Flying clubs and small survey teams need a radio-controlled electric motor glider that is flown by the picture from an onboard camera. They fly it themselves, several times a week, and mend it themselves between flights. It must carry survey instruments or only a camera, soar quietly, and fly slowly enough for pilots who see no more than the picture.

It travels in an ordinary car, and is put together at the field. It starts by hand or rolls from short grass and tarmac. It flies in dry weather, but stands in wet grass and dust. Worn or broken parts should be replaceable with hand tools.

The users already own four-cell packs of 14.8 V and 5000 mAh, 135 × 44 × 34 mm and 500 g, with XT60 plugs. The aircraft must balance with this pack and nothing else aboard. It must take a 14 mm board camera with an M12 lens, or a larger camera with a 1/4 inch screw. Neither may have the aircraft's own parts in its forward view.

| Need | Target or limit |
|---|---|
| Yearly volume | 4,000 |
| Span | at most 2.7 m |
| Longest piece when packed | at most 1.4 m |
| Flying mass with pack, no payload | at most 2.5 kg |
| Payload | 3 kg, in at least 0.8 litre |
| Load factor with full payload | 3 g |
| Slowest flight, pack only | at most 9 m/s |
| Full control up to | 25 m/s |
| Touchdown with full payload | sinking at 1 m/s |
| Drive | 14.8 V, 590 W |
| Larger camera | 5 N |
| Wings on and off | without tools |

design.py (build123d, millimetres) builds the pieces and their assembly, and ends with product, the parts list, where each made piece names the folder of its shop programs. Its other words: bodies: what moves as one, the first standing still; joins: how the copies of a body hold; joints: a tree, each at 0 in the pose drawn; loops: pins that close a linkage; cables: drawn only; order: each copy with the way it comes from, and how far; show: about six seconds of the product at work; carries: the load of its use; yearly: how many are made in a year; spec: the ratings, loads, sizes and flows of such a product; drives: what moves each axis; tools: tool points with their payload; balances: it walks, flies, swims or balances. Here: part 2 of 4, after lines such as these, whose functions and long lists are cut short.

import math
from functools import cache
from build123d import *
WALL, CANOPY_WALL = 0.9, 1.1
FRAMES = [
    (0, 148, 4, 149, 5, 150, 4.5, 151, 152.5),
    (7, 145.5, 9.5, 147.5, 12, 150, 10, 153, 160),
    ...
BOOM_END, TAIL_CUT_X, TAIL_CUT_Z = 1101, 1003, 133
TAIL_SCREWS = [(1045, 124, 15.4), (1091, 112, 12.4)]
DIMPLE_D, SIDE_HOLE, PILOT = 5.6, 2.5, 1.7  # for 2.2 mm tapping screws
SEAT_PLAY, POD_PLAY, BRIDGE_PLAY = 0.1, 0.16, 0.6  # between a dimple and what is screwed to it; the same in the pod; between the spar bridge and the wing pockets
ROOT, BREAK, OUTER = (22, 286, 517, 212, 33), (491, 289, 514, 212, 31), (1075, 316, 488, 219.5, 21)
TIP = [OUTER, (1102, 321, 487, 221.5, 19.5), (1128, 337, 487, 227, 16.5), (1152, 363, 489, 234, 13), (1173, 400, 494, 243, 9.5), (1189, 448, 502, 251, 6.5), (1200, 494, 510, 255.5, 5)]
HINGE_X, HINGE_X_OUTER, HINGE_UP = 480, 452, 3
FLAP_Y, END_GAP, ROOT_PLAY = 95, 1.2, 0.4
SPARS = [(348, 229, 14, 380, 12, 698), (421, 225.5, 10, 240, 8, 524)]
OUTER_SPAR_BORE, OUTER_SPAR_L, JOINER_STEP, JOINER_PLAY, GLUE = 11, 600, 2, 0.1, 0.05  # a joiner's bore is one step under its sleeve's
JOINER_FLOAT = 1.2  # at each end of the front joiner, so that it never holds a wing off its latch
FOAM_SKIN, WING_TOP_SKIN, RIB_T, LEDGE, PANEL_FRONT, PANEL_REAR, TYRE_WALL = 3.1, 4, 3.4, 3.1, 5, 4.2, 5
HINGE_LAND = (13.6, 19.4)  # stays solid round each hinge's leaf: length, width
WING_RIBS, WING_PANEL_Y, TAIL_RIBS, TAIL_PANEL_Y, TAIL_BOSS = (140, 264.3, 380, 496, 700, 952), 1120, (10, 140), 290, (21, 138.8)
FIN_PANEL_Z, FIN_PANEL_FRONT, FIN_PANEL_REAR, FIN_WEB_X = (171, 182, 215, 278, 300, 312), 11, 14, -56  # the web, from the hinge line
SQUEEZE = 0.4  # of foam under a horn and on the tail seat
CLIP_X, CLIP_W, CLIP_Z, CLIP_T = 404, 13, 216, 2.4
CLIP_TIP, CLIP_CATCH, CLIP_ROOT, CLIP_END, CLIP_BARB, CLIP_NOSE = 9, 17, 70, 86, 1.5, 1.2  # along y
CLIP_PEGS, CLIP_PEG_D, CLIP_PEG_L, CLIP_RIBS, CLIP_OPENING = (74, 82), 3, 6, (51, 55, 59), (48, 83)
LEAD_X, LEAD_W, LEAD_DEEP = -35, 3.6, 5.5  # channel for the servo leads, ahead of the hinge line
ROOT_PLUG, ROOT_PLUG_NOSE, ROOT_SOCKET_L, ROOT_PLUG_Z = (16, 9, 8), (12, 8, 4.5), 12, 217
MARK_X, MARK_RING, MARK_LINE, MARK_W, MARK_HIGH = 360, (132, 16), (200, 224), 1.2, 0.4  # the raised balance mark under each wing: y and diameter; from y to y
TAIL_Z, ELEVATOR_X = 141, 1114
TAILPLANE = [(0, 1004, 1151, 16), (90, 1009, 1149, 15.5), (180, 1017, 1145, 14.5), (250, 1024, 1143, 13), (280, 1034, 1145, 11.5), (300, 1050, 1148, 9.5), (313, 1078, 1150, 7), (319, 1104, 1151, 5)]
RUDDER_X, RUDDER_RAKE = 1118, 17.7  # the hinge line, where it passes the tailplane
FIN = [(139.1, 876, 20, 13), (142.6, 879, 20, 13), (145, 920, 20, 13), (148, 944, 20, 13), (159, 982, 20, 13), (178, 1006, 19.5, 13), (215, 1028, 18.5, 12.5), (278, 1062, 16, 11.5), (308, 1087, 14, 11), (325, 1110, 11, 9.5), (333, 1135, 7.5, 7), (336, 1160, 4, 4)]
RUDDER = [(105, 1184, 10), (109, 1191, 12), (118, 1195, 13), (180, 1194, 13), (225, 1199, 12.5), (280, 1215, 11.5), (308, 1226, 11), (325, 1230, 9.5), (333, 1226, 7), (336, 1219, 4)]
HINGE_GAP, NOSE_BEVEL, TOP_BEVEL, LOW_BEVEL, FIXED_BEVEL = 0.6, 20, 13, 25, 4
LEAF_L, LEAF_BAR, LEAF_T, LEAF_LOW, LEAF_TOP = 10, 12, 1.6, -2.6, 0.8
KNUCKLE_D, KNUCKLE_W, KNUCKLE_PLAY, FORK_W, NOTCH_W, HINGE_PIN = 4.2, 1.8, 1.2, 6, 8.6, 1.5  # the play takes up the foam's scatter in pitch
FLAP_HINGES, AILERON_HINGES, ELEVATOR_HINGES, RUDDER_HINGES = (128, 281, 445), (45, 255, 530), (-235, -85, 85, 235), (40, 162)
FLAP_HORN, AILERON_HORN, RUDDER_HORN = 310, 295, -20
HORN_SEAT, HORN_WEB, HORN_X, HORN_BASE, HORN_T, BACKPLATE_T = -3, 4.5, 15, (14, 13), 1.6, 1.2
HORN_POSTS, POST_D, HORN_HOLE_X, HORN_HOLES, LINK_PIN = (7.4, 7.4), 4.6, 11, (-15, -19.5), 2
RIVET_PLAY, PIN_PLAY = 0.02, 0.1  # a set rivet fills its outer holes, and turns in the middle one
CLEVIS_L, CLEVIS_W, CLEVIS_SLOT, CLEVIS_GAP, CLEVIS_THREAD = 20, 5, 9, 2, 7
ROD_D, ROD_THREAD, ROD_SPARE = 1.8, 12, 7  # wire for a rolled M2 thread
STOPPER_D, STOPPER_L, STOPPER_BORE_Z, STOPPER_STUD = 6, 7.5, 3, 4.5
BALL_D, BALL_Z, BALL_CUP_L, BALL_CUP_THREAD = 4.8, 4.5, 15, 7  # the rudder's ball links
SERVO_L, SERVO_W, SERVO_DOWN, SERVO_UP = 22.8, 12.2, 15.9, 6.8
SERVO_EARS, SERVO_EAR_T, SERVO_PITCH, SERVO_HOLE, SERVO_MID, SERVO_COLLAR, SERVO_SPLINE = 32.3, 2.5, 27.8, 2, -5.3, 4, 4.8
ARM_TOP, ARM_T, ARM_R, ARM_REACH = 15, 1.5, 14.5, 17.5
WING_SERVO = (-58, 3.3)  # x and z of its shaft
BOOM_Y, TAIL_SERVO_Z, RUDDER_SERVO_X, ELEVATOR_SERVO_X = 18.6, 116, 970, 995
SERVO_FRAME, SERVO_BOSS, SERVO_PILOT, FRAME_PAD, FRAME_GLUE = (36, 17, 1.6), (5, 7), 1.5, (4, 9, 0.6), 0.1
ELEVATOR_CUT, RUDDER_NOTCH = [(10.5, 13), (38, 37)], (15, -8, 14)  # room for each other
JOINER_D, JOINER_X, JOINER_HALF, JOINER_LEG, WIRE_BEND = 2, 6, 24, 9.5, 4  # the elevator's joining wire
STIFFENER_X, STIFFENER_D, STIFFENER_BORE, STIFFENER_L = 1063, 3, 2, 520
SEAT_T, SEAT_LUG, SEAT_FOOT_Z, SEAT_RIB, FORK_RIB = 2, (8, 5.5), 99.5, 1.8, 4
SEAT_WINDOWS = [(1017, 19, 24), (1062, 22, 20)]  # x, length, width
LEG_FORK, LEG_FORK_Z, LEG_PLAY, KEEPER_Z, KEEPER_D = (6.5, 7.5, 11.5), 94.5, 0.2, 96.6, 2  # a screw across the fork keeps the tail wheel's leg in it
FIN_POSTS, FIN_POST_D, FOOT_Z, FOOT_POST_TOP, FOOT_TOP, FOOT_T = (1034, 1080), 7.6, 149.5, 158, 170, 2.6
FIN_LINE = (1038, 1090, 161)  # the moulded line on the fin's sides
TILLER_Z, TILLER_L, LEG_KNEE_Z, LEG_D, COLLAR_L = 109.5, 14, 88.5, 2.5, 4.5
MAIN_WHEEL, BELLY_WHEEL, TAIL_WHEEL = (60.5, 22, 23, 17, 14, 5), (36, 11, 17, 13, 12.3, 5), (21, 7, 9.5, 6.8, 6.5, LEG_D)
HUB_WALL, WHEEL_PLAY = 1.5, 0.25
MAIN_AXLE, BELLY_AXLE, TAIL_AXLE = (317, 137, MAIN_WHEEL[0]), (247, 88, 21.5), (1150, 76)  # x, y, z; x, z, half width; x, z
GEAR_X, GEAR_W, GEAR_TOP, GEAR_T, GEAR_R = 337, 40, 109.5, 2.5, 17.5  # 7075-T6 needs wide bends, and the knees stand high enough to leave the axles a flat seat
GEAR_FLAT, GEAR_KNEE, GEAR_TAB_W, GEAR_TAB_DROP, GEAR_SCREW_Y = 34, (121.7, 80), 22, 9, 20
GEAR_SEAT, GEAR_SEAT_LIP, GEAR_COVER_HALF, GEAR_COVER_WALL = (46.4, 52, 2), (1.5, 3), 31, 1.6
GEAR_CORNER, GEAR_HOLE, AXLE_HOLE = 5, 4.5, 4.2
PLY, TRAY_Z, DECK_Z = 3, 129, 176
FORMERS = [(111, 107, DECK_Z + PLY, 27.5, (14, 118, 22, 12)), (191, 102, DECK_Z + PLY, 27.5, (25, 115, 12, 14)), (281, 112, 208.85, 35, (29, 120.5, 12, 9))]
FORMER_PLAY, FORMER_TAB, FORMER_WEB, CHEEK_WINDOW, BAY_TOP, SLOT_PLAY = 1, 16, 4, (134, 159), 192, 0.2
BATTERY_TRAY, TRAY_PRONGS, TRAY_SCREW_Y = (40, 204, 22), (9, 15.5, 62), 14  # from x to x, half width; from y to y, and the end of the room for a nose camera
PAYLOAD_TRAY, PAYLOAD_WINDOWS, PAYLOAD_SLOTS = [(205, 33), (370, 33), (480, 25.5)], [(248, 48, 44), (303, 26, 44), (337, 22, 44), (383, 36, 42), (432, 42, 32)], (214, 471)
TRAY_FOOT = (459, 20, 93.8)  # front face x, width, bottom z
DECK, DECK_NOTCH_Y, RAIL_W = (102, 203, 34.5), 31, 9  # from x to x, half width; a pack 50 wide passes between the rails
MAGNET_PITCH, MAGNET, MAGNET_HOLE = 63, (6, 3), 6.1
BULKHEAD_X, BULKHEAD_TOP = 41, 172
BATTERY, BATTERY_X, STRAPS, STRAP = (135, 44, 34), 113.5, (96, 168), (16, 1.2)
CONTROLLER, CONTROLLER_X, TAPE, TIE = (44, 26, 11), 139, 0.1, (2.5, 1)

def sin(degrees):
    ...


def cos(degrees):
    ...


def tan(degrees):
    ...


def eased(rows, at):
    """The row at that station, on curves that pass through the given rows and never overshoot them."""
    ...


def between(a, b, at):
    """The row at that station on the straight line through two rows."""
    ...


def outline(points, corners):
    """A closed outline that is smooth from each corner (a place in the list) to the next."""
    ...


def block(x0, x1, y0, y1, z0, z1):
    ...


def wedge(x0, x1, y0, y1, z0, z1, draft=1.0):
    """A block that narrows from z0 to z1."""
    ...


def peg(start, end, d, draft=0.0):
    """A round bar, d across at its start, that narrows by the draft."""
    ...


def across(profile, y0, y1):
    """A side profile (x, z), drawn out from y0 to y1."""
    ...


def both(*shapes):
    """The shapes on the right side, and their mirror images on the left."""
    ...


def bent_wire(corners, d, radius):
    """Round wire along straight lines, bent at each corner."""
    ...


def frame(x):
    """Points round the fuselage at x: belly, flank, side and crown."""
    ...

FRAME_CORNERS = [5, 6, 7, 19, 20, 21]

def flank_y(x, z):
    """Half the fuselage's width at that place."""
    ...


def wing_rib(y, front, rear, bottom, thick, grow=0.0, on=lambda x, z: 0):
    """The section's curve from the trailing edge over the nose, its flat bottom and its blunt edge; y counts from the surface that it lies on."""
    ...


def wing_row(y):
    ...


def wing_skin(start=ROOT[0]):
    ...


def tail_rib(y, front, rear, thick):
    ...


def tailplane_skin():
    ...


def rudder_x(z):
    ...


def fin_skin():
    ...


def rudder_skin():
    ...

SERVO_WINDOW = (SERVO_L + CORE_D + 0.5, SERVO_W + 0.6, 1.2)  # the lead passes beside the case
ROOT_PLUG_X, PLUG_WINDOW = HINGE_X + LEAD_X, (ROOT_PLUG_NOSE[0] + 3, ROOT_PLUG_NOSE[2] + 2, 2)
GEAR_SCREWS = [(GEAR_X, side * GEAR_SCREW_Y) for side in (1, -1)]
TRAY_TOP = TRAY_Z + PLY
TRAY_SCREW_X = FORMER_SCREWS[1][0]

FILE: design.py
def make_nose_bulkhead():
    """Wedged and glued in the nose's taper. It stops the pack, and holds the battery tray's prongs down."""
    levels = (TRAY_TOP + SEAT_PLAY, eased(FRAMES, BULKHEAD_X)[5], BULKHEAD_TOP)
    side = [(flank_y(BULKHEAD_X, z) - WALL - 0.15, z) for z in levels]
    with BuildPart() as plate:
        with BuildSketch():
            Polygon(*side, *[(-y, z) for y, z in side[::-1]], align=None)
        extrude(amount=PLY)
    return plate.part


def tab_slot():
    return Face.make_rect(PLY + SLOT_PLAY, FORMER_TAB + SLOT_PLAY)


TIE_SLOTS = [CONTROLLER_X + side * (CONTROLLER[1] + PLY) / 2 for side in (1, -1)]


def make_battery_tray():
    """Two screws free it, with the controller that hangs under it."""
    (front, rear, half), (inner, outer, room) = BATTERY_TRAY, TRAY_PRONGS
    side = [(room, inner), (front, inner), (front, outer), (front + 4, outer), (front + 14, half), (rear, half)]
    with BuildPart() as tray:
        with BuildSketch():
            Polygon(*[(x, -y) for x, y in side], *side[::-1], align=None)
            with Locations(*[(x + PLY / 2, 0) for x, *_ in FORMERS[:2]]):
                add(tab_slot(), mode=Mode.SUBTRACT)
            with Locations(*[(x, 0) for x in TIE_SLOTS]):
                Rectangle(PLY, TIE[0] + 1.5, mode=Mode.SUBTRACT)
            with Locations(*[(TRAY_SCREW_X, side * TRAY_SCREW_Y) for side in (1, -1)]):
                Circle(SIDE_HOLE / 2, mode=Mode.SUBTRACT)
        extrude(amount=PLY)
    return tray.part


def make_payload_tray():
    """The floor of a clear bay of one litre, round the balance point. Loads slide in from the hatch with the pack out; the strap runs round their far end, and closes under the hatch."""
    inner, outer, front = BATTERY_TRAY[2] + 0.3, FORMERS[1][3] - SLOT_PLAY, PAYLOAD_TRAY[0][0]
    side = [(front, inner), (FORMERS[1][0], inner), (FORMERS[1][0], outer), (front - 6, outer), *PAYLOAD_TRAY]
    with BuildPart() as tray:
        with BuildSketch():
            Polygon(*[(x, -y) for x, y in side], *side[::-1], align=None)
            with Locations((FORMERS[2][0] + PLY / 2, 0), (TRAY_FOOT[0] + PLY / 2, 0)):
                add(tab_slot(), mode=Mode.SUBTRACT)
            with Locations(*[(x, 0) for x in PAYLOAD_SLOTS]):
                Rectangle(PLY, STRAP[0] + 2, mode=Mode.SUBTRACT)
            for x, length, width in PAYLOAD_WINDOWS:
                with Locations((x, 0)):
                    RectangleRounded(length, width, 8, mode=Mode.SUBTRACT)
        extrude(amount=PLY)
    return tray.part


def make_tray_foot():
    """Stands on the keel, under the payload tray's end."""
    _, width, bottom = TRAY_FOOT
    side = [(width / 2 - 2, bottom), (width / 2, TRAY_Z), (FORMER_TAB / 2, TRAY_Z), (FORMER_TAB / 2, TRAY_TOP)]
    with BuildPart() as foot:
        with BuildSketch():
            Polygon(*side, *[(-y, z) for y, z in side[::-1]], align=None)
        extrude(amount=PLY)
    return foot.part


DECK_X, DECK_L, RAIL_Y = (DECK[0] + DECK[1]) / 2, DECK[1] - DECK[0], DECK[2] - RAIL_W / 2
MAGNETS = [(dx * MAGNET_PITCH / 2, side * RAIL_Y) for side in (1, -1) for dx in (-1, 1)]


def cheek_notches(play):
    """Round the formers' cheeks, from the deck's middle."""
    return [Face.make_rect(PLY + play, 12).moved(Pos(x + PLY / 2 - DECK_X, side * (DECK_NOTCH_Y + 6 - play / 4))) for x, *_ in FORMERS[:2] for side in (1, -1)]


def make_deck_rail():
    """The right one; it is glued on both formers."""
    with BuildPart() as rail:
        with BuildSketch():
            with Locations((0, RAIL_Y)):
                RectangleRounded(DECK_L, RAIL_W, 2)
            add(cheek_notches(SLOT_PLAY), mode=Mode.SUBTRACT)
            with Locations(*MAGNETS[:2]):
                Circle(MAGNET_HOLE / 2, mode=Mode.SUBTRACT)
        extrude(amount=PLY)
    return rail.part


def make_camera_deck():
    """Four pairs of magnets hold it on its rails, either way round, and two straps tie it to them. With these open it lifts straight out; a camera on it looks out with the canopy off."""
    with BuildPart() as deck:
        with BuildSketch():
            RectangleRounded(DECK_L, 2 * DECK[2], 4)
            Circle(6.5 / 2, mode=Mode.SUBTRACT)  # 1/4-20 camera screw, whose head has 8 of room over the pack, between the straps
            with GridLocations(1, 38, 1, 2):
                SlotOverall(24, 4, mode=Mode.SUBTRACT)
            with GridLocations(60, 1, 2, 1):
                RectangleRounded(26, 22, 5, mode=Mode.SUBTRACT)
            add(cheek_notches(4 * SLOT_PLAY), mode=Mode.SUBTRACT)
            with Locations(*MAGNETS):
                Circle(MAGNET_HOLE / 2, mode=Mode.SUBTRACT)
        extrude(amount=PLY)
    return deck.part


def servo_frame_window():
    long, wide = (SERVO_WINDOW[0] - 0.2) / 2, SERVO_WINDOW[1] / 2
    return wedge(-long, long, -wide, wide, 0, SERVO_BOSS[1] + 1, -0.55)


def make_servo_frame():
    """Glued inside the boom on two pads, it takes a tail servo's screws"""
    (boss_d, boss_l), lift = SERVO_BOSS, FRAME_PAD[2]
    with BuildPart() as frame_:
        with BuildSketch(Plane.XY.offset(lift)):
            RectangleRounded(*SERVO_FRAME[:2], 3)
        extrude(amount=SERVO_FRAME[2])
        with BuildSketch():
            with GridLocations(SERVO_PITCH, 0, 2, 1):
                RectangleRounded(*FRAME_PAD[:2], 1)
        extrude(amount=lift)
        for x in (-SERVO_PITCH / 2, SERVO_PITCH / 2):
            add(peg((x, 0, lift), (x, 0, boss_l), boss_d, 0.6))
            add(peg((x, 0, 0), (x, 0, boss_l), SERVO_PILOT, 0.55), mode=Mode.SUBTRACT)
        add(servo_frame_window(), mode=Mode.SUBTRACT)
    return frame_.part


def seat_pilots():
    return both(*(peg((x, y - WALL - SEAT_PLAY + 0.5, z), (x, y - WALL - SEAT_PLAY - SEAT_LUG[1] - 0.5, z), PILOT) for x, z, y in TAIL_SCREWS))


KEEPER_X = round(RUDDER_X + (KEEPER_Z - TAIL_Z) * tan(RUDDER_RAKE) + (LEG_D + KEEPER_D + LEG_PLAY) / 2 / cos(RUDDER_RAKE), 2)


FORK_FOOT = Plane((rudder_x(LEG_FORK_Z), 0, LEG_FORK_Z), x_dir=(0, 1, 0), z_dir=(-sin(RUDDER_RAKE), 0, -cos(RUDDER_RAKE)))  # square to the leg


def leg_slot():
    """Open aft; its round end leans with the rudder's hinge line."""
    low, high = LEG_FORK_Z - 4, LEG_FORK_Z + LEG_FORK[2]
    with BuildPart() as slot:
        for z, wide in ((low, 0.26), (high, 0)):
            with BuildSketch(Plane.XY.offset(z)):
                with Locations((rudder_x(z) - (LEG_D + LEG_PLAY) / 2 / cos(RUDDER_RAKE) + 7, 0)):
                    SlotOverall(14, LEG_D + LEG_PLAY + wide)
        loft(ruled=True)
    return slot.part.solid()


def keeper_hole(y0, y1):
    return peg((KEEPER_X, y0, KEEPER_Z), (KEEPER_X, y1, KEEPER_Z), KEEPER_D + 0.2)


def make_tail_seat():
    """Closes the boom's top and end and carries the tail. Its fork, which a rib ties to the rear lugs, takes the tail wheel's load and lever off the rudder."""
    edge = [(x, flank_y(x, 120) - 2) for x in (TAIL_CUT_X + 1, 1025, 1065, BOOM_END + SEAT_PLAY)]
    back, half = edge[-1]
    fork_l, fork_w, fork_h = LEG_FORK
    lean = (TAIL_CUT_Z - SEAT_FOOT_Z) * tan(0.6)
    with BuildPart() as seat:
        with BuildSketch(Plane.XY.offset(TAIL_CUT_Z)):
            Polygon(*[(x, -y) for x, y in edge], (back + SEAT_T, -half), (back + SEAT_T, half), *edge[::-1], align=None)
            with Locations(*[(x, 0) for x in FIN_POSTS]):
                Circle(3.3 / 2, mode=Mode.SUBTRACT)
            for x, length, width in SEAT_WINDOWS:
                with Locations((x, 0)):
                    RectangleRounded(length, width, 3, mode=Mode.SUBTRACT)
        extrude(amount=SEAT_T)
        for x, z, y in TAIL_SCREWS:
            outer = y - WALL - SEAT_PLAY + (TAIL_CUT_Z - z) * tan(0.6)
            add(both(wedge(x - SEAT_LUG[0] / 2, x + SEAT_LUG[0] / 2, outer - SEAT_LUG[1], outer, TAIL_CUT_Z, z - 4, 0.6)))
        add(across([(back, TAIL_CUT_Z), (back + SEAT_T, TAIL_CUT_Z), (back + SEAT_T + lean, SEAT_FOOT_Z), (back + lean, SEAT_FOOT_Z)], -half, half) & wedge(back - 5, back + 9, -half, half, TAIL_CUT_Z, SEAT_FOOT_Z, 2))
        add([wedge(back + lean, back + SEAT_T + fork_l, -fork_w / 2, fork_w / 2, SEAT_FOOT_Z, z, 0.55) for z in (LEG_FORK_Z - 4, LEG_FORK_Z + fork_h)])
        x, z, y = TAIL_SCREWS[1]
        add([wedge(x + 1.5, x + 1.5 + SEAT_RIB, 4 - y, y - 4, TAIL_CUT_Z, z - 3, 0.6), wedge(x + 2, back + 1, -FORK_RIB / 2, FORK_RIB / 2, TAIL_CUT_Z, SEAT_FOOT_Z + 1.2, 0.6)])
        add([FORK_FOOT * block(-9, 9, -15, 15, 0, 9), leg_slot(), keeper_hole(-fork_w, fork_w), *seat_pilots()], mode=Mode.SUBTRACT)
    return seat.part


# ================================================================ Wings and tail
def hinge_line(origin, along, up):
    along = Vector(along).normalized()
    aft = along.cross(Vector(up)).normalized()
    return Plane(origin, x_dir=aft, z_dir=aft.cross(along)).location


def mirrored(place):
    """The same place on the left side, for a piece that is symmetric about its own XZ plane."""
    plane, flip = Plane(place), lambda v: Vector(v.X, -v.Y, v.Z)
    return Plane(flip(plane.origin), x_dir=flip(plane.x_dir), z_dir=flip(plane.z_dir)).location


AILERON_WAY = Vector(HINGE_X_OUTER - HINGE_X, OUTER[0] - BREAK[0], OUTER[3] - BREAK[3])
FLAP = hinge_line((HINGE_X, 0, ROOT[3] + HINGE_UP), (0, 1, 0), (0, 0, 1))
AILERON = hinge_line((HINGE_X, BREAK[0], BREAK[3] + HINGE_UP), AILERON_WAY, (0, -AILERON_WAY.Z, AILERON_WAY.Y))
ELEVATOR = hinge_line((ELEVATOR_X, 0, TAIL_Z), (0, 1, 0), (0, 0, 1))
RUDDER_LINE = hinge_line((RUDDER_X, 0, TAIL_Z), (sin(RUDDER_RAKE), 0, cos(RUDDER_RAKE)), (0, -1, 0))
FLAP_SPAN, AILERON_SPAN = (FLAP_Y, BREAK[0] - END_GAP), (END_GAP + 1, AILERON_WAY.length - 4)
WING_HINGES = [(FLAP, FLAP_HINGES), (AILERON, AILERON_HINGES)]
ROD_PLANE = ARM_TOP + 0.2 + STOPPER_BORE_Z  # from a servo's ears to its rod
ELEVATOR_HORN = -BOOM_Y - ROD_PLANE


def leaf_slots(places, way):
    """T-slots for hinge leaves, open to the horn's side, and notches for their knuckles. way: 1 aft, -1 forward."""
    top, t, slots = LEAF_TOP + GLUE, LEAF_T / 2 + GLUE, []
    sunk = lambda x0, x1, y0, y1: wedge(way * x0, way * x1, y0, y1, top, -12, -0.6)
    for y in places:
        notch = wedge(-way * 3, way * (2.7 if way > 0 else 4.5), y - NOTCH_W / 2, y + NOTCH_W / 2, 16, -12, -0.6)
        slots.append(notch.fuse(sunk(0, LEAF_L - 0.5, y - t, y + t), sunk(LEAF_L - 2 * t + GLUE, LEAF_L + GLUE, y - LEAF_BAR / 2 - GLUE, y + LEAF_BAR / 2 + GLUE)).solid())
    return slots


def hinge_lands(places, margin):
    """What the panels leave out round the leaves of a fixed surface."""
    length, width = HINGE_LAND
    return [wedge(-length - margin, 9, y - width / 2 - margin, y + width / 2 + margin, -14, 45, -0.6) for y in places]


def horn_posts():
    """The horn's four holes; the first two take its screws."""
    return [(HORN_X + a * HORN_POSTS[0] / 2, b * HORN_POSTS[1] / 2) for a, b in ((-1, -1), (1, 1), (-1, 1), (1, -1))]


def horn_seat(y, z0, z1):
    half_x, half_y = (size / 2 + 0.3 for size in HORN_BASE)
    return wedge(HORN_X - half_x, HORN_X + half_x, y - half_y, y + half_y, z0, z1, -2)


def horn_holes(y):
    return [peg((x, y + dy, HORN_SEAT + HORN_WEB), (x, y + dy, -12), POST_D + 0.2, -1) for x, dy in horn_posts()[:2]]


def v_nose(y0, y1, top, low):
    """All that lies behind a control surface's bevelled nose."""
    profile = [(HINGE_GAP, 0), (HINGE_GAP + 20 * tan(top), 20), (70, 20), (70, -20), (HINGE_GAP + 20 * tan(low), -20)]
    return across(profile, y0 - 1, y1 + 1)


def surface_body(line, span, horn):
    """A flap or aileron before the pockets of its underside, laid out from its hinge line."""
    with BuildPart() as body:
        add(line.inverse() * wing_skin())
        add(v_nose(*span, TOP_BEVEL, LOW_BEVEL) & wedge(-20, 90, *span, -HINGE_UP - 1, 19, 1), mode=Mode.INTERSECT)
        add(horn_seat(horn, HORN_SEAT + HORN_WEB, 19), mode=Mode.SUBTRACT)
    return body.part.solid()


@cache
def flap_form():
    """The right flap's body, and the pockets that open downward."""
    return surface_body(FLAP, FLAP_SPAN, FLAP_HORN), [*leaf_slots(FLAP_HINGES, 1), *horn_holes(FLAP_HORN)]


@cache
def aileron_form():
    return surface_body(AILERON, AILERON_SPAN, AILERON_HORN), [*leaf_slots(AILERON_HINGES, 1), *horn_holes(AILERON_HORN)]


def servo_pocket(y):
    """Room for a servo on its side, its ears, its arm and stopper, and its lead."""
    x, z = WING_SERVO
    ears, mid, roof = y - ROD_PLANE, x + SERVO_MID, z + SERVO_W / 2 + GLUE
    sunk = lambda x0, x1, y0, y1, top=roof: wedge(x0, x1, y0, y1, top, -12, -1)
    return [sunk(mid - SERVO_L / 2 - 0.1, mid + SERVO_L / 2 + 0.1, ears - SERVO_DOWN - 0.1, ears + SERVO_UP + 2),
            sunk(mid - SERVO_EARS / 2 - 0.2, mid + SERVO_EARS / 2 + 0.2, ears - 0.1, ears + SERVO_EAR_T + 0.1),
            sunk(x - 20, x + 13, ears + SERVO_UP, y + 8),
            sunk(x, LEAD_X, ears - SERVO_DOWN + 0.1, ears - SERVO_DOWN + 6, LEAD_DEEP - HINGE_UP - 0.5)]


def spar_channel(x, z, d, y0, y1):
    r = d / 2 + GLUE
    wide = r + (z - 195) * tan(1)
    section = Wire([Edge.make_three_point_arc((x - r, y0, z), (x, y0, z + r), (x + r, y0, z)), *Wire.make_polygon([(x + r, y0, z), (x + wide, y0, 195), (x - wide, y0, 195), (x - r, y0, z)], close=False).edges()])
    return Solid.extrude(Face(section), (0, y1 - y0, 0)) & wedge(x - 30, x + 30, y0 - 5, y1, 195, z + 10, 1)


OUTER_SPAR_Y = SPARS[0][5] / 2 + JOINER_FLOAT  # its end stops the joiner
# Spar channels: x, z, diameter, from y, to y
CHANNELS = [(*SPARS[0][:3], ROOT[0], ROOT[0] + SPARS[0][3]), (*SPARS[0][:2], SPARS[0][4] - JOINER_PLAY, ROOT[0] + SPARS[0][3], OUTER_SPAR_Y + OUTER_SPAR_L), (*SPARS[1][:3], ROOT[0], ROOT[0] + SPARS[1][3])]


def prism(corners, z0, z1):
    """A plan, drawn up from z0 to z1 with draft."""
    return Solid.extrude_taper(Face(Wire.make_polygon([(x, y, z0) for x, y in corners])), (0, 0, z1 - z0), 0.6)


def web(x0, x1, y0, y1, z):
    """A rib that hangs from an upper skin down to z."""
    return wedge(x0, x1, y0, y1, z, z + 45, -0.6)


def bay_roof(y, *row):
    """The section of all that lies one skin under the wing's top."""
    top = max(wing_rib(y, *row).edges(), key=lambda e: e.length)
    points = [top.position_at(t) + top.tangent_at(t).cross(Vector(0, 1, 0)) * WING_TOP_SKIN for t in (0.12, 0.2, 0.3, 0.4, 0.48, 0.56, 0.62, 0.67, 0.71, 0.74, 0.765, 0.785, 0.8)]
    return Wire([Edge.make_spline(points, parameters=[math.sqrt(points[0].X - row[0]) - math.sqrt(p.X - row[0]) for p in points]), *Wire.make_polygon([points[-1], (points[-1].X, y, 200), (points[0].X, y, 200), points[0]], close=False).edges()])


def belly_plan(start, margin):
    """The outline of the panel that closes the wing from below, less a margin."""
    rows = [wing_row(y) for y in (start, BREAK[0], OUTER[0] - 3, TIP[1][0] - 2, WING_PANEL_Y - margin)]
    hinge_x = lambda y: HINGE_X if y <= BREAK[0] else between((BREAK[0], HINGE_X), (OUTER[0], HINGE_X_OUTER), y)[1]
    plan = prism([(hinge_x(y) - PANEL_REAR - margin, y) for y, *_ in (*rows[:2], rows[-1])] + [(front + PANEL_FRONT + margin, y) for y, front, *_ in rows[::-1]], 205, 250)
    return plan.cut(*(line * land for line, places in WING_HINGES for land in hinge_lands(places, margin))).solid()


def belly_layer(margin, depth):
    """All that lies within the panel's outline, up to a depth inside the wing's underside."""
    return min(belly_plan(ROOT[0] - 5, margin).cut(wing_skin(0).moved(Pos(Z=depth))).solids(), key=lambda s: s.center().Z)


LEAD_RUNS = [(FLAP, ROOT[0] - 4, BREAK[0] + 1), (AILERON, -1, AILERON_HORN - ROD_PLANE - SERVO_DOWN + 7)]

def lead_ways(wall):
    """The channel for the servo leads; with a wall, the ridge that it lies in."""
    return [line * wedge(LEAD_X - LEAD_W / 2 - wall, LEAD_X + LEAD_W / 2 + wall, y0, y1 + wall * (line is AILERON), LEAD_DEEP - HINGE_UP + wall, -12, -1) for line, y0, y1 in LEAD_RUNS]


def clip_pocket(y0, y1, z):
    return wedge(CLIP_X - CLIP_W / 2 - 0.4, CLIP_X + CLIP_W / 2 + 0.4, y0, y1, z, 200, -1)


def plug_pocket(grow=0.0):
    half = ROOT_PLUG[0] / 2 + GLUE + grow
    return wedge(ROOT_PLUG_X - half, ROOT_PLUG_X + half, ROOT[0] - 4, ROOT[0] + ROOT_PLUG[1] + GLUE + grow, ROOT_PLUG_Z + ROOT_PLUG[2] / 2 + GLUE + grow, 200, -0.6)


def balance_mark():
    (ring_y, d), (y0, y1) = MARK_RING, MARK_LINE
    with BuildPart() as mark:
        with BuildSketch(Plane.XY.offset(ROOT[3] + 1)):
            with Locations((MARK_X, ring_y)):
                Circle(d / 2)
                Circle(d / 2 - MARK_W, mode=Mode.SUBTRACT)
            with Locations((MARK_X, (y0 + y1) / 2)):
                Rectangle(MARK_W, y1 - y0)
        extrude(amount=-1 - MARK_HIGH)
    return mark.solids()


@cache
def wing_form():
    """The right wing's body, and the pockets that open downward."""
    lean, t = 20 * tan(FIXED_BEVEL), RIB_T / 2
    cutout = lambda y0, y1: across([(-HINGE_GAP, 0), (-HINGE_GAP - lean, 20), (70, 20), (70, -12), (-HINGE_GAP, -12)], y0 - 2, y1 + 2) & wedge(-20, 90, y0, y1, -HINGE_UP - 9, 21, -1)
    with BuildPart() as body:
        add(wing_skin())
        add([FLAP * cutout(FLAP_SPAN[0] - END_GAP, BREAK[0] + 2), AILERON * cutout(-1, AILERON_SPAN[1] + END_GAP)], mode=Mode.SUBTRACT)
    with BuildPart() as bays:
        add(Solid.make_loft([bay_roof(*row) for row in (ROOT, BREAK, *TIP[:3])], ruled=True) & belly_plan(ROOT[0] + RIB_T, LEDGE))
        add([web(270, 490, y - t, y + t, 204) for y in WING_RIBS], mode=Mode.SUBTRACT)
        add([web(x - t, x + t, 0, y1 + t, 204) for x, _, _, _, y1 in CHANNELS[1:]], mode=Mode.SUBTRACT)
        add(web(CLIP_X - CLIP_W / 2 - RIB_T - 1, SPARS[1][0], 0, CLIP_END + RIB_T + 1, 204), mode=Mode.SUBTRACT)
        add(web(SPARS[1][0], HINGE_X, 0, ROOT[0] + ROOT_PLUG[1] + RIB_T + 0.5, 204), mode=Mode.SUBTRACT)
    pockets = [*bays.solids(), belly_layer(-0.2, FOAM_SKIN + GLUE), *lead_ways(FOAM_SKIN + 0.3), plug_pocket()]
    pockets += [clip_pocket(ROOT[0] - 4, y, CLIP_Z + CLIP_T + room) for y, room in ((CLIP_END + 0.3, GLUE), (CLIP_ROOT, 4))]
    pockets += [spar_channel(x, z, d, y0 - 4, y1 + 0.7) for x, z, d, y0, y1 in CHANNELS]
    pockets += [line * slot for line, places in WING_HINGES for slot in leaf_slots(places, -1)]
    pockets += [peg((CLIP_X, y, CLIP_Z + CLIP_T + CLIP_PEG_L + 0.5), (CLIP_X, y, CLIP_Z), CLIP_PEG_D - 0.1, -1) for y in CLIP_PEGS]
    return body.part.solid(), pockets


@cache
def belly_form():
    """The right wing's underside panel, with the lead channel, the servo wells and the webs under the spars."""
    x, z = WING_SERVO
    wells = [(FLAP, FLAP_HORN), (AILERON, AILERON_HORN)]
    with BuildPart() as body:
        add(belly_layer(0, FOAM_SKIN))
        add(lead_ways(FOAM_SKIN))
        add([line * wedge(x - 25.5, LEAD_X - LEAD_W, y - ROD_PLANE - SERVO_DOWN - 3.5, y + 11.5, z + SERVO_W / 2 + FOAM_SKIN, -12, -1) for line, y in wells])
        add([wedge(spar_x - RIB_T / 2, spar_x + RIB_T / 2, y0 - 4, y1, spar_z - d / 2 - GLUE, 206, -0.6) for spar_x, spar_z, d, y0, y1 in (CHANNELS[0], (*CHANNELS[1][:3], CHANNELS[1][3] + 4.3, CHANNELS[1][4]), CHANNELS[2])])
        add(wing_skin(), mode=Mode.INTERSECT)
        add(balance_mark())
    return body.part.solid(), [*lead_ways(0), clip_pocket(*CLIP_OPENING, CLIP_Z), plug_pocket(0.1), *(line * pocket for line, y in wells for pocket in servo_pocket(y))]


@cache
def pocketed(form, left=False):
    with BuildPart() as piece:
        if left:
            add(pocketed(form).mirror(Plane.XZ))
        else:
            body, pockets = form()
            add(body)
            add(pockets, mode=Mode.SUBTRACT)
    return piece.part


def make_right_wing():
    return pocketed(wing_form)


def make_left_wing():
    return pocketed(wing_form, left=True)


def make_right_wing_panel():
    return pocketed(belly_form)


def make_left_wing_panel():
    return pocketed(belly_form, left=True)


def make_right_flap():
    return pocketed(flap_form)


def make_left_flap():
    return pocketed(flap_form, left=True)


def make_right_aileron():
    return pocketed(aileron_form)


def make_left_aileron():
    return pocketed(aileron_form, left=True)


def carbon_tube(d, bore, length):
    with BuildPart() as tube:
        with BuildSketch():
            Circle(d / 2)
            Circle(bore / 2, mode=Mode.SUBTRACT)
        extrude(amount=length)
        chamfer(tube.edges().filter_by(GeomType.CIRCLE), 0.15 * (d - bore))
    return tube.part


CLIP_RAMP = CLIP_TIP + 3


def clip_lead_in():
    """The barb's ramp runs on, up the clip's nose."""
    return Solid.extrude(Face(Wire.make_polygon([(-CLIP_W, y, z) for y, z in ((CLIP_RAMP, 0), (CLIP_TIP, CLIP_NOSE), (CLIP_TIP - 2, CLIP_NOSE), (CLIP_TIP - 2, 0))])), (2 * CLIP_W, 0, 0))


def make_wing_clip():
    """A springy tongue that hooks over the spar bridge's rail; pressing its ribs up lets the wing go."""
    with BuildPart() as clip:
        with BuildSketch():
            with Locations((0, (CLIP_TIP + CLIP_END) / 2)):
                RectangleRounded(CLIP_W, CLIP_END - CLIP_TIP, 1.5)
        extrude(amount=CLIP_T)
        with BuildSketch(Plane.YZ):
            Polygon((CLIP_RAMP, 0), (CLIP_CATCH - 1.2, -CLIP_BARB), (CLIP_CATCH - 0.1, -CLIP_BARB), (CLIP_CATCH - 0.1, 0), align=None)
            with Locations(*[(y, 0) for y in CLIP_RIBS]):
                Polygon((-0.8, 0), (-0.5, -2.4), (0.5, -2.4), (0.8, 0), align=None)
        extrude(amount=CLIP_W / 2 - 0.5, both=True)
        add([peg((0, y, CLIP_T), (0, y, CLIP_T + CLIP_PEG_L), CLIP_PEG_D, 1) for y in CLIP_PEGS])
        add(clip_lead_in(), mode=Mode.SUBTRACT)
    return clip.part


def joiner_corners():
    """The elevator's joining wire, from its hinge line."""
    return [(JOINER_X + dx, side * JOINER_HALF, 0) for dx, side in ((JOINER_LEG, -1), (0, -1), (0, 1), (JOINER_LEG, 1))]


def tail_plan(margin):
    side = [(eased(TAILPLANE, y)[1] + PANEL_FRONT + 2 + margin, y) for y in (TAIL_RIBS[1], TAIL_PANEL_Y - 60, TAIL_PANEL_Y - 25, TAIL_PANEL_Y - margin)] + [(ELEVATOR_X - PANEL_REAR - margin, TAIL_PANEL_Y - margin)]
    plan = prism([(x, -y) for x, y in side] + side[::-1] + [(TAILPLANE[0][1] + PANEL_FRONT + 2 + margin, 0)], 128, 152)
    return plan.cut(*(ELEVATOR * land for land in hinge_lands(ELEVATOR_HINGES, margin))).solid()


def tail_layer(margin, depth):
    """All that lies within the outline of the tailplane's underside panel, up to a depth inside; it is thicker over the seat."""
    half, top = TAIL_BOSS
    layer = min(tail_plan(margin).cut(tailplane_skin().moved(Pos(Z=depth))).solids(), key=lambda s: s.center().Z)
    return layer.fuse(tail_plan(margin) & wedge(1000, ELEVATOR_X, margin - half, half - margin, top + depth - FOAM_SKIN, 127, -1)).solid()


def seat_pockets():
    return [wedge(TAIL_CUT_X, BOOM_END + 4, -17.5, 17.5, TAIL_CUT_Z + SEAT_T - SQUEEZE, 125, -2), *(peg((x, 0, FOOT_Z + 2), (x, 0, 125), FIN_POST_D + 0.1, -0.6) for x in FIN_POSTS)]


@cache
def tailplane_form():
    rear, lean, t = ELEVATOR_X - HINGE_GAP, 12 * tan(FIXED_BEVEL), RIB_T / 2
    with BuildPart() as body:
        add(tailplane_skin())
        add(across([(rear, TAIL_Z), (rear - lean, TAIL_Z + 12), (1200, TAIL_Z + 12), (1200, TAIL_Z - 12), (rear - lean, TAIL_Z - 12)], -330, 330), mode=Mode.SUBTRACT)
    with BuildPart() as bays:
        add(tail_plan(LEDGE) & tailplane_skin().moved(Pos(Z=-FOAM_SKIN - 0.1)))
        add(both(*(web(1000, ELEVATOR_X, y - t, y + t, 127) for y in TAIL_RIBS)), mode=Mode.SUBTRACT)
        add(web(STIFFENER_X - t, STIFFENER_X + t, -300, 300, TAIL_Z), mode=Mode.SUBTRACT)
    r = STIFFENER_D / 2 + GLUE
    groove = wedge(STIFFENER_X - r - 0.5, STIFFENER_X + r + 0.5, -STIFFENER_L / 2 - 3, STIFFENER_L / 2 + 3, TAIL_Z + r, 130, -0.6)
    return body.part.solid(), [*bays.solids(), tail_layer(-0.2, FOAM_SKIN + GLUE), groove, *seat_pockets(), *(ELEVATOR * slot for slot in leaf_slots(ELEVATOR_HINGES, -1))]


@cache
def tail_panel_form():
    return (tail_layer(0, FOAM_SKIN) & tailplane_skin()).solid(), seat_pockets()


@cache
def elevator_form():
    (x0, y0), (x1, y1) = ELEVATOR_CUT
    with BuildPart() as body:
        add(ELEVATOR.inverse() * tailplane_skin())
        add(v_nose(-330, 330, NOSE_BEVEL, NOSE_BEVEL), mode=Mode.INTERSECT)
        with BuildSketch():
            Polygon((x0, -y0), (x1, -y1), (x1 + 9, -y1), (x1 + 9, y1), (x1, y1), (x0, y0), align=None)
        extrude(amount=9, both=True, taper=-2, mode=Mode.SUBTRACT)
        add(horn_seat(ELEVATOR_HORN, HORN_SEAT + HORN_WEB, 12), mode=Mode.SUBTRACT)
    r = JOINER_D / 2 + GLUE
    sunk = lambda *plan: wedge(*plan, r, -12, -0.6)
    grooves = [sunk(JOINER_X - r, JOINER_X + r, -JOINER_HALF, JOINER_HALF), *both(sunk(JOINER_X - r, JOINER_X + JOINER_LEG + 0.3, JOINER_HALF - r, JOINER_HALF + r), sunk(JOINER_X - r, JOINER_X + 3.2, JOINER_HALF - 3.2, JOINER_HALF))]
    return body.part.solid(), [*leaf_slots(ELEVATOR_HINGES, 1), horn_seat(ELEVATOR_HORN, HORN_SEAT, -12), *horn_holes(ELEVATOR_HORN), *grooves]


def foot_socket():
    """Room in the fin for its foot."""
    t = FOOT_T / 2 + GLUE
    blade = wedge(FIN_POSTS[0], FIN_POSTS[1], -t, t, FOOT_Z - 5, FOOT_TOP + 0.5, 0.6)
    return blade.fuse(*(peg((x, 0, FOOT_Z - 5), (x, 0, FOOT_POST_TOP + 0.3), FIN_POST_D + 0.2, 0.6) for x in FIN_POSTS)).solid()


def fin_saddle():
    """Room under the fin for the tailplane and the elevator."""
    _, front, rear, thick = TAILPLANE[0]
    saddle = [Solid.make_loft([tail_rib(0, front - 0.2, rear, thick + 0.1), tail_rib(side * 15, front - 0.5, rear, thick + 0.6)], ruled=True) for side in (1, -1)]
    return [*saddle, block(front - 0.6, 1200, -15, 15, 130, TAIL_Z + 2), block(ELEVATOR_X - 2, 1200, -15, 15, 130, TAIL_Z + 12)]


FIN_SIDE = Plane((0, 0, 0), x_dir=(1, 0, 0), z_dir=(0, -1, 0))  # its y is up, and its z points left


def fin_plan(margin):
    """The outline of the panel that closes the fin's right side, less a margin."""
    low, *middle, high = FIN_PANEL_Z
    levels = [low + margin, *middle, high - margin]
    front = [(eased(FIN, z)[1] + FIN_PANEL_FRONT + 1.2 * margin, z) for z in levels]
    return FIN_SIDE * prism([(rudder_x(z) - FIN_PANEL_REAR - margin, z) for z in (levels[0], levels[-1])] + front[::-1], -12, 12)


def fin_layer(margin, depth):
    """All that lies within that outline, up to a depth inside the fin's right side."""
    return max(fin_plan(margin).cut(fin_skin().moved(Pos(Y=-depth))).solids(), key=lambda s: s.center().Y)


@cache
def fin_form():
    x0, x1, z = FIN_LINE
    with BuildPart() as body:
        add(fin_skin())
        for room in fin_saddle():
            add(room, mode=Mode.SUBTRACT)
        add(both(Solid.make_loft([Wire.make_polygon([(x, y, z + dz) for y, dz in ((half, -0.5), (half, 0.5), (12, 1), (12, -1))]) for x, half in ((x0, 9), (x1, 7))], ruled=True)), mode=Mode.SUBTRACT)
    with BuildPart() as bays:
        add(fin_plan(LEDGE) & fin_skin().moved(Pos(Y=FOAM_SKIN + 0.1)))
        add(RUDDER_LINE * wedge(FIN_WEB_X - RIB_T / 2, FIN_WEB_X + RIB_T / 2, -20, 220, -12, 12, -0.6), mode=Mode.SUBTRACT)
    return body.part.solid(), [*bays.solids(), fin_layer(-0.2, FOAM_SKIN + GLUE), *(RUDDER_LINE * slot for slot in leaf_slots(RUDDER_HINGES, -1))]


def leg_corners():
    """The tail wheel's leg: tiller in the rudder, pivot on the hinge line, trailing arm, axle."""
    x, z = TAIL_AXLE
    half = TAIL_WHEEL[4]
    return [(rudder_x(TILLER_Z) + TILLER_L, 0, TILLER_Z), (rudder_x(TILLER_Z), 0, TILLER_Z), (rudder_x(LEG_KNEE_Z), 0, LEG_KNEE_Z), (x - 24, half + COLLAR_L + 4.6, z + 7), (x, half + COLLAR_L + 4.6, z), (x, -half - COLLAR_L - 1.5, z)]


@cache
def rudder_form():
    deep, low, high = RUDDER_NOTCH
    with BuildPart() as body:
        add(rudder_skin())
        with BuildSketch(Plane(RUDDER_LINE)):
            with Locations((0, (low + high) / 2)):
                RectangleRounded(2 * deep, high - low + 4, 6)
        extrude(amount=9, both=True, taper=-2, mode=Mode.SUBTRACT)
        add(RUDDER_LINE * horn_seat(RUDDER_HORN, HORN_SEAT + HORN_WEB, 12), mode=Mode.SUBTRACT)
    r, x = LEG_D / 2 + GLUE, rudder_x(TILLER_Z)
    groove = [FIN_SIDE * wedge(x - 6, x + TILLER_L + 0.3, TILLER_Z - r, TILLER_Z + r, r, -12, -0.6), FIN_SIDE * wedge(x - 6, x + 4, RUDDER[0][0] - 1, TILLER_Z + r, 12, -12, -0.6)]
    groove += [FIN_SIDE * wedge(x - 6, x + TILLER_L + 0.3, TILLER_Z, TILLER_Z + 5.5, HORN_SEAT, -12, -0.6)]  # opens it to the horn's seat
    return body.part.solid(), [*groove, *(RUDDER_LINE * s for s in (*leaf_slots(RUDDER_HINGES, 1), horn_seat(RUDDER_HORN, HORN_SEAT, -12), *horn_holes(RUDDER_HORN)))]


def make_tailplane():
    return pocketed(tailplane_form)


def make_tailplane_panel():
    return pocketed(tail_panel_form)


def make_elevator():
    return pocketed(elevator_form)


def make_fin():
    with BuildPart() as fin:
        add(pocketed(fin_form))
        add(foot_socket(), mode=Mode.SUBTRACT)
    return fin.part


def make_fin_panel():
    with BuildPart() as panel:
        add(fin_layer(0, FOAM_SKIN))
        add(fin_skin(), mode=Mode.INTERSECT)
    return panel.part


def make_rudder():
    return pocketed(rudder_form)


def make_elevator_joiner():
    with BuildPart() as wire:
        add(bent_wire(joiner_corners(), JOINER_D, WIRE_BEND))
    return wire.part


def make_fin_foot():
    """A blade glued in the fin, on two posts that pass through the tailplane"""
    seat = TAIL_CUT_Z + SEAT_T
    with BuildPart() as foot:
        add(wedge(FIN_POSTS[0], FIN_POSTS[1], -FOOT_T / 2 + 0.05, FOOT_T / 2 - 0.05, FOOT_Z, FOOT_TOP, 0.6))
        for x in FIN_POSTS:
            add([peg((x, 0, FOOT_Z), (x, 0, z), FIN_POST_D, 0.6) for z in (seat, FOOT_POST_TOP)])
            add([peg((x, 0, seat), (x, 0, seat + 4), 4), peg((x, 0, seat), (x, 0, FOOT_POST_TOP - 2.5), 3.7, 0.6)], mode=Mode.SUBTRACT)
    return foot.part


# ================================================================ Hinges and linkages
def hinge_leaf(way):
    """The T that is glued in the foam. way: 1 aft, -1 forward."""
    with BuildPart() as leaf:
        with BuildSketch(Plane.XY.offset(LEAF_LOW)):
            with Locations((way * (LEAF_L + 2.5) / 2, 0)):
                Rectangle(LEAF_L - 2.5, LEAF_T)
            with Locations((way * (LEAF_L - LEAF_T / 2), 0)):
                Rectangle(LEAF_T, LEAF_BAR)
        extrude(amount=LEAF_TOP - LEAF_LOW)
    return leaf.part


def make_hinge_tongue():
    with BuildPart() as tongue:
        add(hinge_leaf(1))
        with BuildSketch(Plane.XZ):
            Circle(KNUCKLE_D / 2)
            Polygon((0, -KNUCKLE_D / 2 + 0.1), (2.6, LEAF_LOW), (2.6, LEAF_TOP), (0, LEAF_TOP), align=None)
            Circle((HINGE_PIN + PIN_PLAY) / 2, mode=Mode.SUBTRACT)
        extrude(amount=KNUCKLE_W / 2, both=True)
    return tongue.part


def make_hinge_fork():
    with BuildPart() as fork:
        add(hinge_leaf(-1))
        with BuildSketch(Plane.XZ):
            Circle(KNUCKLE_D / 2)
            Polygon((0, LEAF_TOP), (-4.2, LEAF_TOP), (-4.2, LEAF_LOW), (0, -KNUCKLE_D / 2 + 0.1), align=None)
            Circle((HINGE_PIN + RIVET_PLAY) / 2, mode=Mode.SUBTRACT)
        extrude(amount=FORK_W / 2, both=True)
        Box(KNUCKLE_D + 1.2, KNUCKLE_W + KNUCKLE_PLAY, 10, mode=Mode.SUBTRACT)
    return fork.part


def make_horn():
    tip = HORN_HOLES[1]
    base = HORN_SEAT - HORN_T
    with BuildPart() as horn:
        with BuildSketch(Plane.XY.offset(HORN_SEAT)):
            with Locations((HORN_X, 0)):
                RectangleRounded(*HORN_BASE, 2)
            with Locations(*horn_posts()):
                Circle(2.4 / 2, mode=Mode.SUBTRACT)
        extrude(amount=-HORN_T)
        with BuildSketch(Plane.XZ):
            Polygon((HORN_HOLE_X - 3, base), (HORN_HOLE_X - 2.8, tip), (HORN_HOLE_X + 2.8, tip), (HORN_HOLE_X + 3.6, base - 8), (HORN_X + 6, base), align=None)
            with Locations((HORN_HOLE_X, tip)):
                Circle(2.8)
            with Locations(*[(HORN_HOLE_X, z) for z in HORN_HOLES]):
                Circle((LINK_PIN + PIN_PLAY) / 2, mode=Mode.SUBTRACT)
        blade = extrude(amount=HORN_T, both=True, mode=Mode.PRIVATE)
        add(blade & wedge(0, 30, -0.9, 0.9, base, tip - 4, 0.55))
    return horn.part


def make_backplate():
    """Its posts meet the horn once the foam is squeezed."""
    top = HORN_SEAT + HORN_WEB - SQUEEZE
    with BuildPart() as plate:
        with BuildSketch(Plane.XY.offset(top)):
            with Locations((HORN_X, 0)):
                RectangleRounded(*HORN_BASE, 2)
        extrude(amount=BACKPLATE_T)
        add([peg((x, y, top), (x, y, HORN_SEAT), POST_D, 1) for x, y in horn_posts()[:2]])
        with Locations(*[(x, y, top + BACKPLATE_T) for x, y in horn_posts()]):
            Hole(PILOT / 2)
    return plate.part


def make_clevis():
    """Its pin lies on the y axis, and its rod comes from -x."""
    with BuildPart() as clevis:
        with BuildSketch(Plane.XZ):
            with Locations((-(CLEVIS_SLOT + 2) / 2, 0)):
                SlotCenterToCenter(CLEVIS_SLOT + 2, CLEVIS_W)
            Circle((LINK_PIN + RIVET_PLAY) / 2, mode=Mode.SUBTRACT)
        extrude(amount=CLEVIS_W / 2, both=True)
        add(peg((-CLEVIS_SLOT - 2, 0, 0), (-CLEVIS_L, 0, 0), CLEVIS_W - 0.2))
        Box(2 * CLEVIS_SLOT, CLEVIS_GAP, 10, mode=Mode.SUBTRACT)
        add(peg((-CLEVIS_L, 0, 0), (-CLEVIS_SLOT, 0, 0), 1.6), mode=Mode.SUBTRACT)
        add(peg((-CLEVIS_L, 0, 0), (-CLEVIS_L + CLEVIS_THREAD + 1, 0, 0), 2), mode=Mode.SUBTRACT)
    return clevis.part


def pushrod(length, threads=1):
    """Along x from its threaded end."""
    with BuildPart() as rod:
        add(peg((0, 0, 0), (length, 0, 0), ROD_D))
        add([peg((x, 0, 0), (x + ROD_THREAD, 0, 0), 2) for x in (0, length - ROD_THREAD)[:threads]])
    return rod.part


def make_servo_case():
    with BuildPart() as case:
        with BuildSketch(Plane.XY.offset(-SERVO_DOWN)):
            with Locations((SERVO_MID, 0)):
                RectangleRounded(SERVO_L, SERVO_W, 0.6)
        extrude(amount=SERVO_DOWN + SERVO_UP)
        with BuildSketch():
            with Locations((SERVO_MID, 0)):
                RectangleRounded(SERVO_EARS, SERVO_W, 1)
                with GridLocations(SERVO_PITCH, 1, 2, 1):
                    Circle(SERVO_HOLE / 2, mode=Mode.SUBTRACT)
        extrude(amount=SERVO_EAR_T)
        with BuildSketch(Plane.XY.offset(SERVO_UP)):
            Circle(5.8)
            with Locations((-6.6, 0)):
                Circle(2.8)
            Circle(SERVO_SPLINE / 2 + 0.05, mode=Mode.SUBTRACT)
        extrude(amount=SERVO_COLLAR)
    return case.part


def make_servo_output():
    """The splined shaft with its arm, which points to +y, and the arm's screw. The arm's outer hole is reamed for an M2 stud."""
    hub = SERVO_UP + SERVO_COLLAR + 0.4
    with BuildPart() as output:
        add([peg((0, 0, SERVO_UP + 0.1), (0, 0, hub), SERVO_SPLINE), peg((0, 0, hub), (0, 0, ARM_TOP), 7.2), peg((0, 0, ARM_TOP), (0, 0, ARM_TOP + 1), 3.6)])
        with BuildSketch(Plane.XY.offset(ARM_TOP)):
            Polygon((3, 0), (2.4, ARM_REACH - 2.4), (-2.4, ARM_REACH - 2.4), (-3, 0), align=None)
            with Locations((0, ARM_REACH - 2.4)):
                Circle(2.4)
            with Locations((0, ARM_R)):
                Circle((LINK_PIN + PIN_PLAY / 2) / 2, mode=Mode.SUBTRACT)
            with Locations((0, ARM_R - 4), (0, ARM_R - 7)):
                Circle(0.5, mode=Mode.SUBTRACT)
        extrude(amount=-ARM_T)
    return output.part


def make_rod_stopper():
    """Swivels in the servo's arm on its M2 stud; the rod passes along x and an M3 set screw holds it."""
    with BuildPart() as stopper:
        add([peg((0, 0, 0), (0, 0, STOPPER_L), STOPPER_D), peg((0, 0, 0), (0, 0, -STOPPER_STUD), LINK_PIN)])
        add([peg((-4, 0, STOPPER_BORE_Z), (4, 0, STOPPER_BORE_Z), ROD_D + 0.05), peg((0, 0, STOPPER_BORE_Z), (0, 0, STOPPER_L), 3)], mode=Mode.SUBTRACT)
    return stopper.part


def make_ball_stud():
    with BuildPart() as stud:
        with BuildSketch():
            RegularPolygon(2, 6, major_radius=False)
        extrude(amount=1.2)
        add([peg((0, 0, -4), (0, 0, 0), LINK_PIN), peg((0, 0, 0), (0, 0, BALL_Z), 2.1)])
        with Locations((0, 0, BALL_Z)):
            Sphere(BALL_D / 2)
    return stud.part


def make_ball_cup():
    """The nylon eye round the ball; its rod comes from -x."""
    with BuildPart() as cup:
        Cylinder(BALL_D / 2 + 1.2, 2.4)
        add([block(-6, 0, -1.8, 1.8, -1.2, 1.2), peg((-5.5, 0, 0), (-BALL_CUP_L, 0, 0), 4.2)])
        Sphere(BALL_D / 2 + 0.03, mode=Mode.SUBTRACT)
        add(peg((-BALL_CUP_L, 0, 0), (-BALL_CUP_L + BALL_CUP_THREAD + 1, 0, 0), 2), mode=Mode.SUBTRACT)
    return cup.part


# Where servos, arms, horns and rods lie
def spot(place, x=0.0, y=0.0, z=0.0):
    return (place * Pos(x, y, z)).position


def way_of(place, x=0.0, y=0.0, z=0.0):
    return spot(place, x, y, z) - spot(place)


def wing_linkage(line, y, side):
    """The hinge line at the horn, the servo, and its arm."""
    horn = line * Pos(Y=y) if side > 0 else mirrored(line * Pos(Y=y))
    servo = horn * Plane((WING_SERVO[0], -side * ROD_PLANE, WING_SERVO[1]), x_dir=(1, 0, 0), z_dir=(0, side, 0)).location
    return horn, servo, servo * Rot(Z=0 if side > 0 else 180)


def tail_servo(x, side):
    servo = Plane((x, side * BOOM_Y, TAIL_SERVO_Z), x_dir=(-side, 0, 0), z_dir=(0, side, 0)).location
    return servo, servo


LINKAGES = {
    "right flap": wing_linkage(FLAP, FLAP_HORN, 1), "left flap": wing_linkage(FLAP, FLAP_HORN, -1),
    "right aileron": wing_linkage(AILERON, AILERON_HORN, 1), "left aileron": wing_linkage(AILERON, AILERON_HORN, -1),
    "elevator": (ELEVATOR * Pos(Y=ELEVATOR_HORN), *tail_servo(ELEVATOR_SERVO_X, -1)),
    "rudder": (RUDDER_LINE * Pos(Y=RUDDER_HORN), *tail_servo(RUDDER_SERVO_X, 1)),
}
PINNED = list(LINKAGES)[:5]  # these have a stopper and a clevis


def rod_ends(name):
    """The stopper's and the clevis's places, both with x along the rod toward the horn. The elevator's rod takes the outer hole, where play counts least."""
    horn, _, arm = LINKAGES[name]
    start, end = spot(arm, y=ARM_R, z=ROD_PLANE), spot(horn, x=HORN_HOLE_X, z=HORN_HOLES[1 if name == "elevator" else 0])
    return Plane(spot(arm, y=ARM_R, z=ARM_TOP + 0.2), x_dir=end - start, z_dir=way_of(arm, z=1)).location, Plane(end, x_dir=end - start, z_dir=(end - start).cross(way_of(horn, y=1))).location


def rod_length(name):
    stopper, clevis = rod_ends(name)
    return round((spot(clevis) - spot(stopper, z=STOPPER_BORE_Z)).length - CLEVIS_L + CLEVIS_THREAD + ROD_SPARE)


BALL_STUDS = [LINKAGES["rudder"][2] * Pos(0, ARM_R, ARM_TOP - ARM_T) * Rot(X=180), LINKAGES["rudder"][0] * Pos(HORN_HOLE_X, -HORN_T / 2, HORN_HOLES[1]) * Rot(X=90)]
BALLS = [spot(stud, z=BALL_Z) for stud in BALL_STUDS]
BALL_CUPS = [Plane(ball, x_dir=ball - other, z_dir=(ball - other).cross(way_of(stud, z=1)).cross(ball - other)).location for ball, other, stud in zip(BALLS, BALLS[::-1], BALL_STUDS)]
RUDDER_ROD_L = round((BALLS[1] - BALLS[0]).length - 2 * (BALL_CUP_L - BALL_CUP_THREAD))


def make_wing_pushrod():
    return pushrod(rod_length("right flap"))


def make_elevator_pushrod():
    return pushrod(rod_length("elevator"))


def make_rudder_pushrod():
    return pushrod(RUDDER_ROD_L, threads=2)


# ================================================================ Wheels and gear
def wheel_seat(radius, half, rim, barrel, *_):
    """Where tyre and hub meet, as (radius, z): barrel at the middle, barrel at its end, rim."""
    rim_z = math.sqrt(half ** 2 - (radius - half - rim) ** 2)
    knee = rim_z - (rim - barrel) * tan(30)
    return [(barrel, 0), (barrel + knee * tan(1), knee), (rim, rim_z)]


def tyre(wheel):
    seat = wheel_seat(*wheel)
    with BuildPart() as ring:
        with BuildSketch(Plane.XZ):
            with BuildLine():
                inside = Polyline(*[(r, -z) for r, z in seat[:0:-1]], *seat)
                ThreePointArc(inside @ 1, (wheel[0], 0), inside @ 0)
            make_face()
        revolve(axis=Axis.Z)
    return ring.part


def hub_half(wheel):
    """Two of these go into a tyre from both sides, and are glued where they meet."""
    *_, length, axle = wheel
    (barrel, _), (knee_r, knee), (rim, rim_z) = wheel_seat(*wheel)
    bore, w = (axle + WHEEL_PLAY) / 2, HUB_WALL
    flare = length * tan(0.55)
    with BuildPart() as hub:
        with BuildSketch(Plane.XZ):
            Polygon((bore + flare, 0), (bore + flare + w, 0), (bore + flare + w + knee * tan(1), knee), (barrel - w - knee * tan(1), knee), (barrel - w, 0), (barrel, 0), (knee_r, knee), (rim, rim_z),
                    (rim - 0.04, rim_z + w), (knee_r - 0.6, knee + w), (bore + w + 0.6, knee + w), (bore + w + 0.2, length), (bore, length), align=None)
        revolve(axis=Axis.Z)
    return hub.part


def make_main_tyre_half():
    radius, half = MAIN_WHEEL[:2]
    with BuildPart() as shell:
        add(tyre(MAIN_WHEEL))
        Torus(radius - half, half - TYRE_WALL, mode=Mode.SUBTRACT)
        split(bisect_by=Plane.XY)
    return shell.part


def make_belly_tyre():
    return tyre(BELLY_WHEEL)


def make_tail_tyre():
    return tyre(TAIL_WHEEL)


def make_main_hub_half():
    return hub_half(MAIN_WHEEL)


def make_belly_hub_half():
    return hub_half(BELLY_WHEEL)


def make_tail_hub_half():
    return hub_half(TAIL_WHEEL)


LEG_ANGLE = math.degrees(math.atan2(GEAR_TOP - GEAR_KNEE[1], GEAR_KNEE[0] - GEAR_FLAT))
# The strip from above: y, front x, rear x. It is parallel through its bends, and tapers forward between them
GEAR_PLAN = [(GEAR_FLAT + 4, GEAR_X - GEAR_W / 2, GEAR_X + GEAR_W / 2), (GEAR_KNEE[0] - 16, MAIN_AXLE[0] - GEAR_TAB_W / 2, MAIN_AXLE[0] + GEAR_TAB_W / 2)]


def make_gear_strip():
    (knee_y, knee_z), foot = GEAR_KNEE, MAIN_AXLE[2] - GEAR_TAB_DROP
    outer = [(GEAR_FLAT, GEAR_TOP), (knee_y, knee_z), (knee_y, foot)]
    inner = [(GEAR_FLAT - GEAR_T * tan(LEG_ANGLE / 2), GEAR_TOP - GEAR_T), (knee_y - GEAR_T, knee_z - GEAR_T * tan(45 - LEG_ANGLE / 2)), (knee_y - GEAR_T, foot)]
    plan = [*GEAR_PLAN, (knee_y + 1, *GEAR_PLAN[1][1:])]
    plan = [(-y, *x) for y, *x in plan[::-1]] + plan
    with BuildPart() as strip:
        with BuildSketch(Plane.YZ.offset(GEAR_X)):
            with BuildLine():
                top, under = (FilletPolyline(*[(-y, z) for y, z in side[::-1]], *side, radius=r) for side, r in ((outer, GEAR_R + GEAR_T), (inner, GEAR_R)))
                for side in (1, -1):
                    Line((side * knee_y, foot), (side * (knee_y - GEAR_T), foot))
            make_face()
        extrude(amount=GEAR_W, both=True)
        with BuildSketch():
            Polygon(*[(rear, y) for y, _, rear in plan], *[(front, y) for y, front, _ in plan[::-1]], align=None)
        extrude(amount=GEAR_TOP + 1, mode=Mode.INTERSECT)
        fillet(strip.edges().filter_by(Axis.Y).group_by(Axis.Z)[0], GEAR_CORNER)
        add(peg((MAIN_AXLE[0], -knee_y, MAIN_AXLE[2]), (MAIN_AXLE[0], knee_y, MAIN_AXLE[2]), AXLE_HOLE), mode=Mode.SUBTRACT)
        with Locations(*[(x, y, GEAR_TOP) for x, y in GEAR_SCREWS]):
            Hole(GEAR_HOLE / 2, GEAR_T)
    return strip.part

def make_gear_seat():
    """Its lips straddle the gear recess inside the pod. It holds two nuts and props the payload tray"""
    (length, width, t), (lip, deep) = GEAR_SEAT, GEAR_SEAT_LIP
    height = TRAY_Z - GEAR_TOP - WALL
    with BuildPart() as seat:
        with BuildSketch():
            RectangleRounded(length, width, 4)
        extrude(amount=t)
        for side in (1, -1):
            x = side * (GEAR_W / 2 - 4)
            add([wedge(x - 0.8, x + 0.8, -width / 2 + 4, width / 2 - 4, t, height, 0.6), block(side * length / 2, side * (length / 2 - lip), -width / 2 + 4, width / 2 - 4, 0, -deep)])
        with BuildSketch(Plane.XY.offset(t)):
            with GridLocations(1, 2 * GEAR_SCREW_Y, 1, 2):
                Circle(6)
                RegularPolygon(7.15 / 2, 6, major_radius=False, mode=Mode.SUBTRACT)  # an M4 lock nut is glued in
        extrude(amount=3)
        with Locations(*[(0, side * GEAR_SCREW_Y, t) for side in (1, -1)]):
            Hole(GEAR_HOLE / 2)
    return seat.part


GEAR_SCREW_Z = GEAR_TOP - GEAR_T - 2.4


def make_gear_cover():
    """Fills the belly's recess under the strip."""
    top, w, half = GEAR_TOP - GEAR_T, GEAR_COVER_WALL, GEAR_COVER_HALF
    x0, x1 = GEAR_X - GEAR_W / 2, GEAR_X + GEAR_W / 2
    belly = lambda up: Solid.make_loft([outline(frame(x), FRAME_CORNERS) for x in (x0 - 5, x1 + 5)]).moved(Pos(Z=up))
    with BuildPart() as cover:
        add(belly(0) & wedge(x0, x1, -half, half, top, 85))
        add(belly(1.2 * w) & wedge(x0 + w, x1 - w, -half + w, half - w, top, 85), mode=Mode.SUBTRACT)
        add([peg((x, y, top), (x, y, 85), 11.6, -1) & belly(w / 2) for x, y in GEAR_SCREWS])
        add([hole for x, y in GEAR_SCREWS for hole in (peg((x, y, GEAR_SCREW_Z), (x, y, 85), 8.6, -1), peg((x, y, top), (x, y, 85), GEAR_HOLE))], mode=Mode.SUBTRACT)
    return cover.part
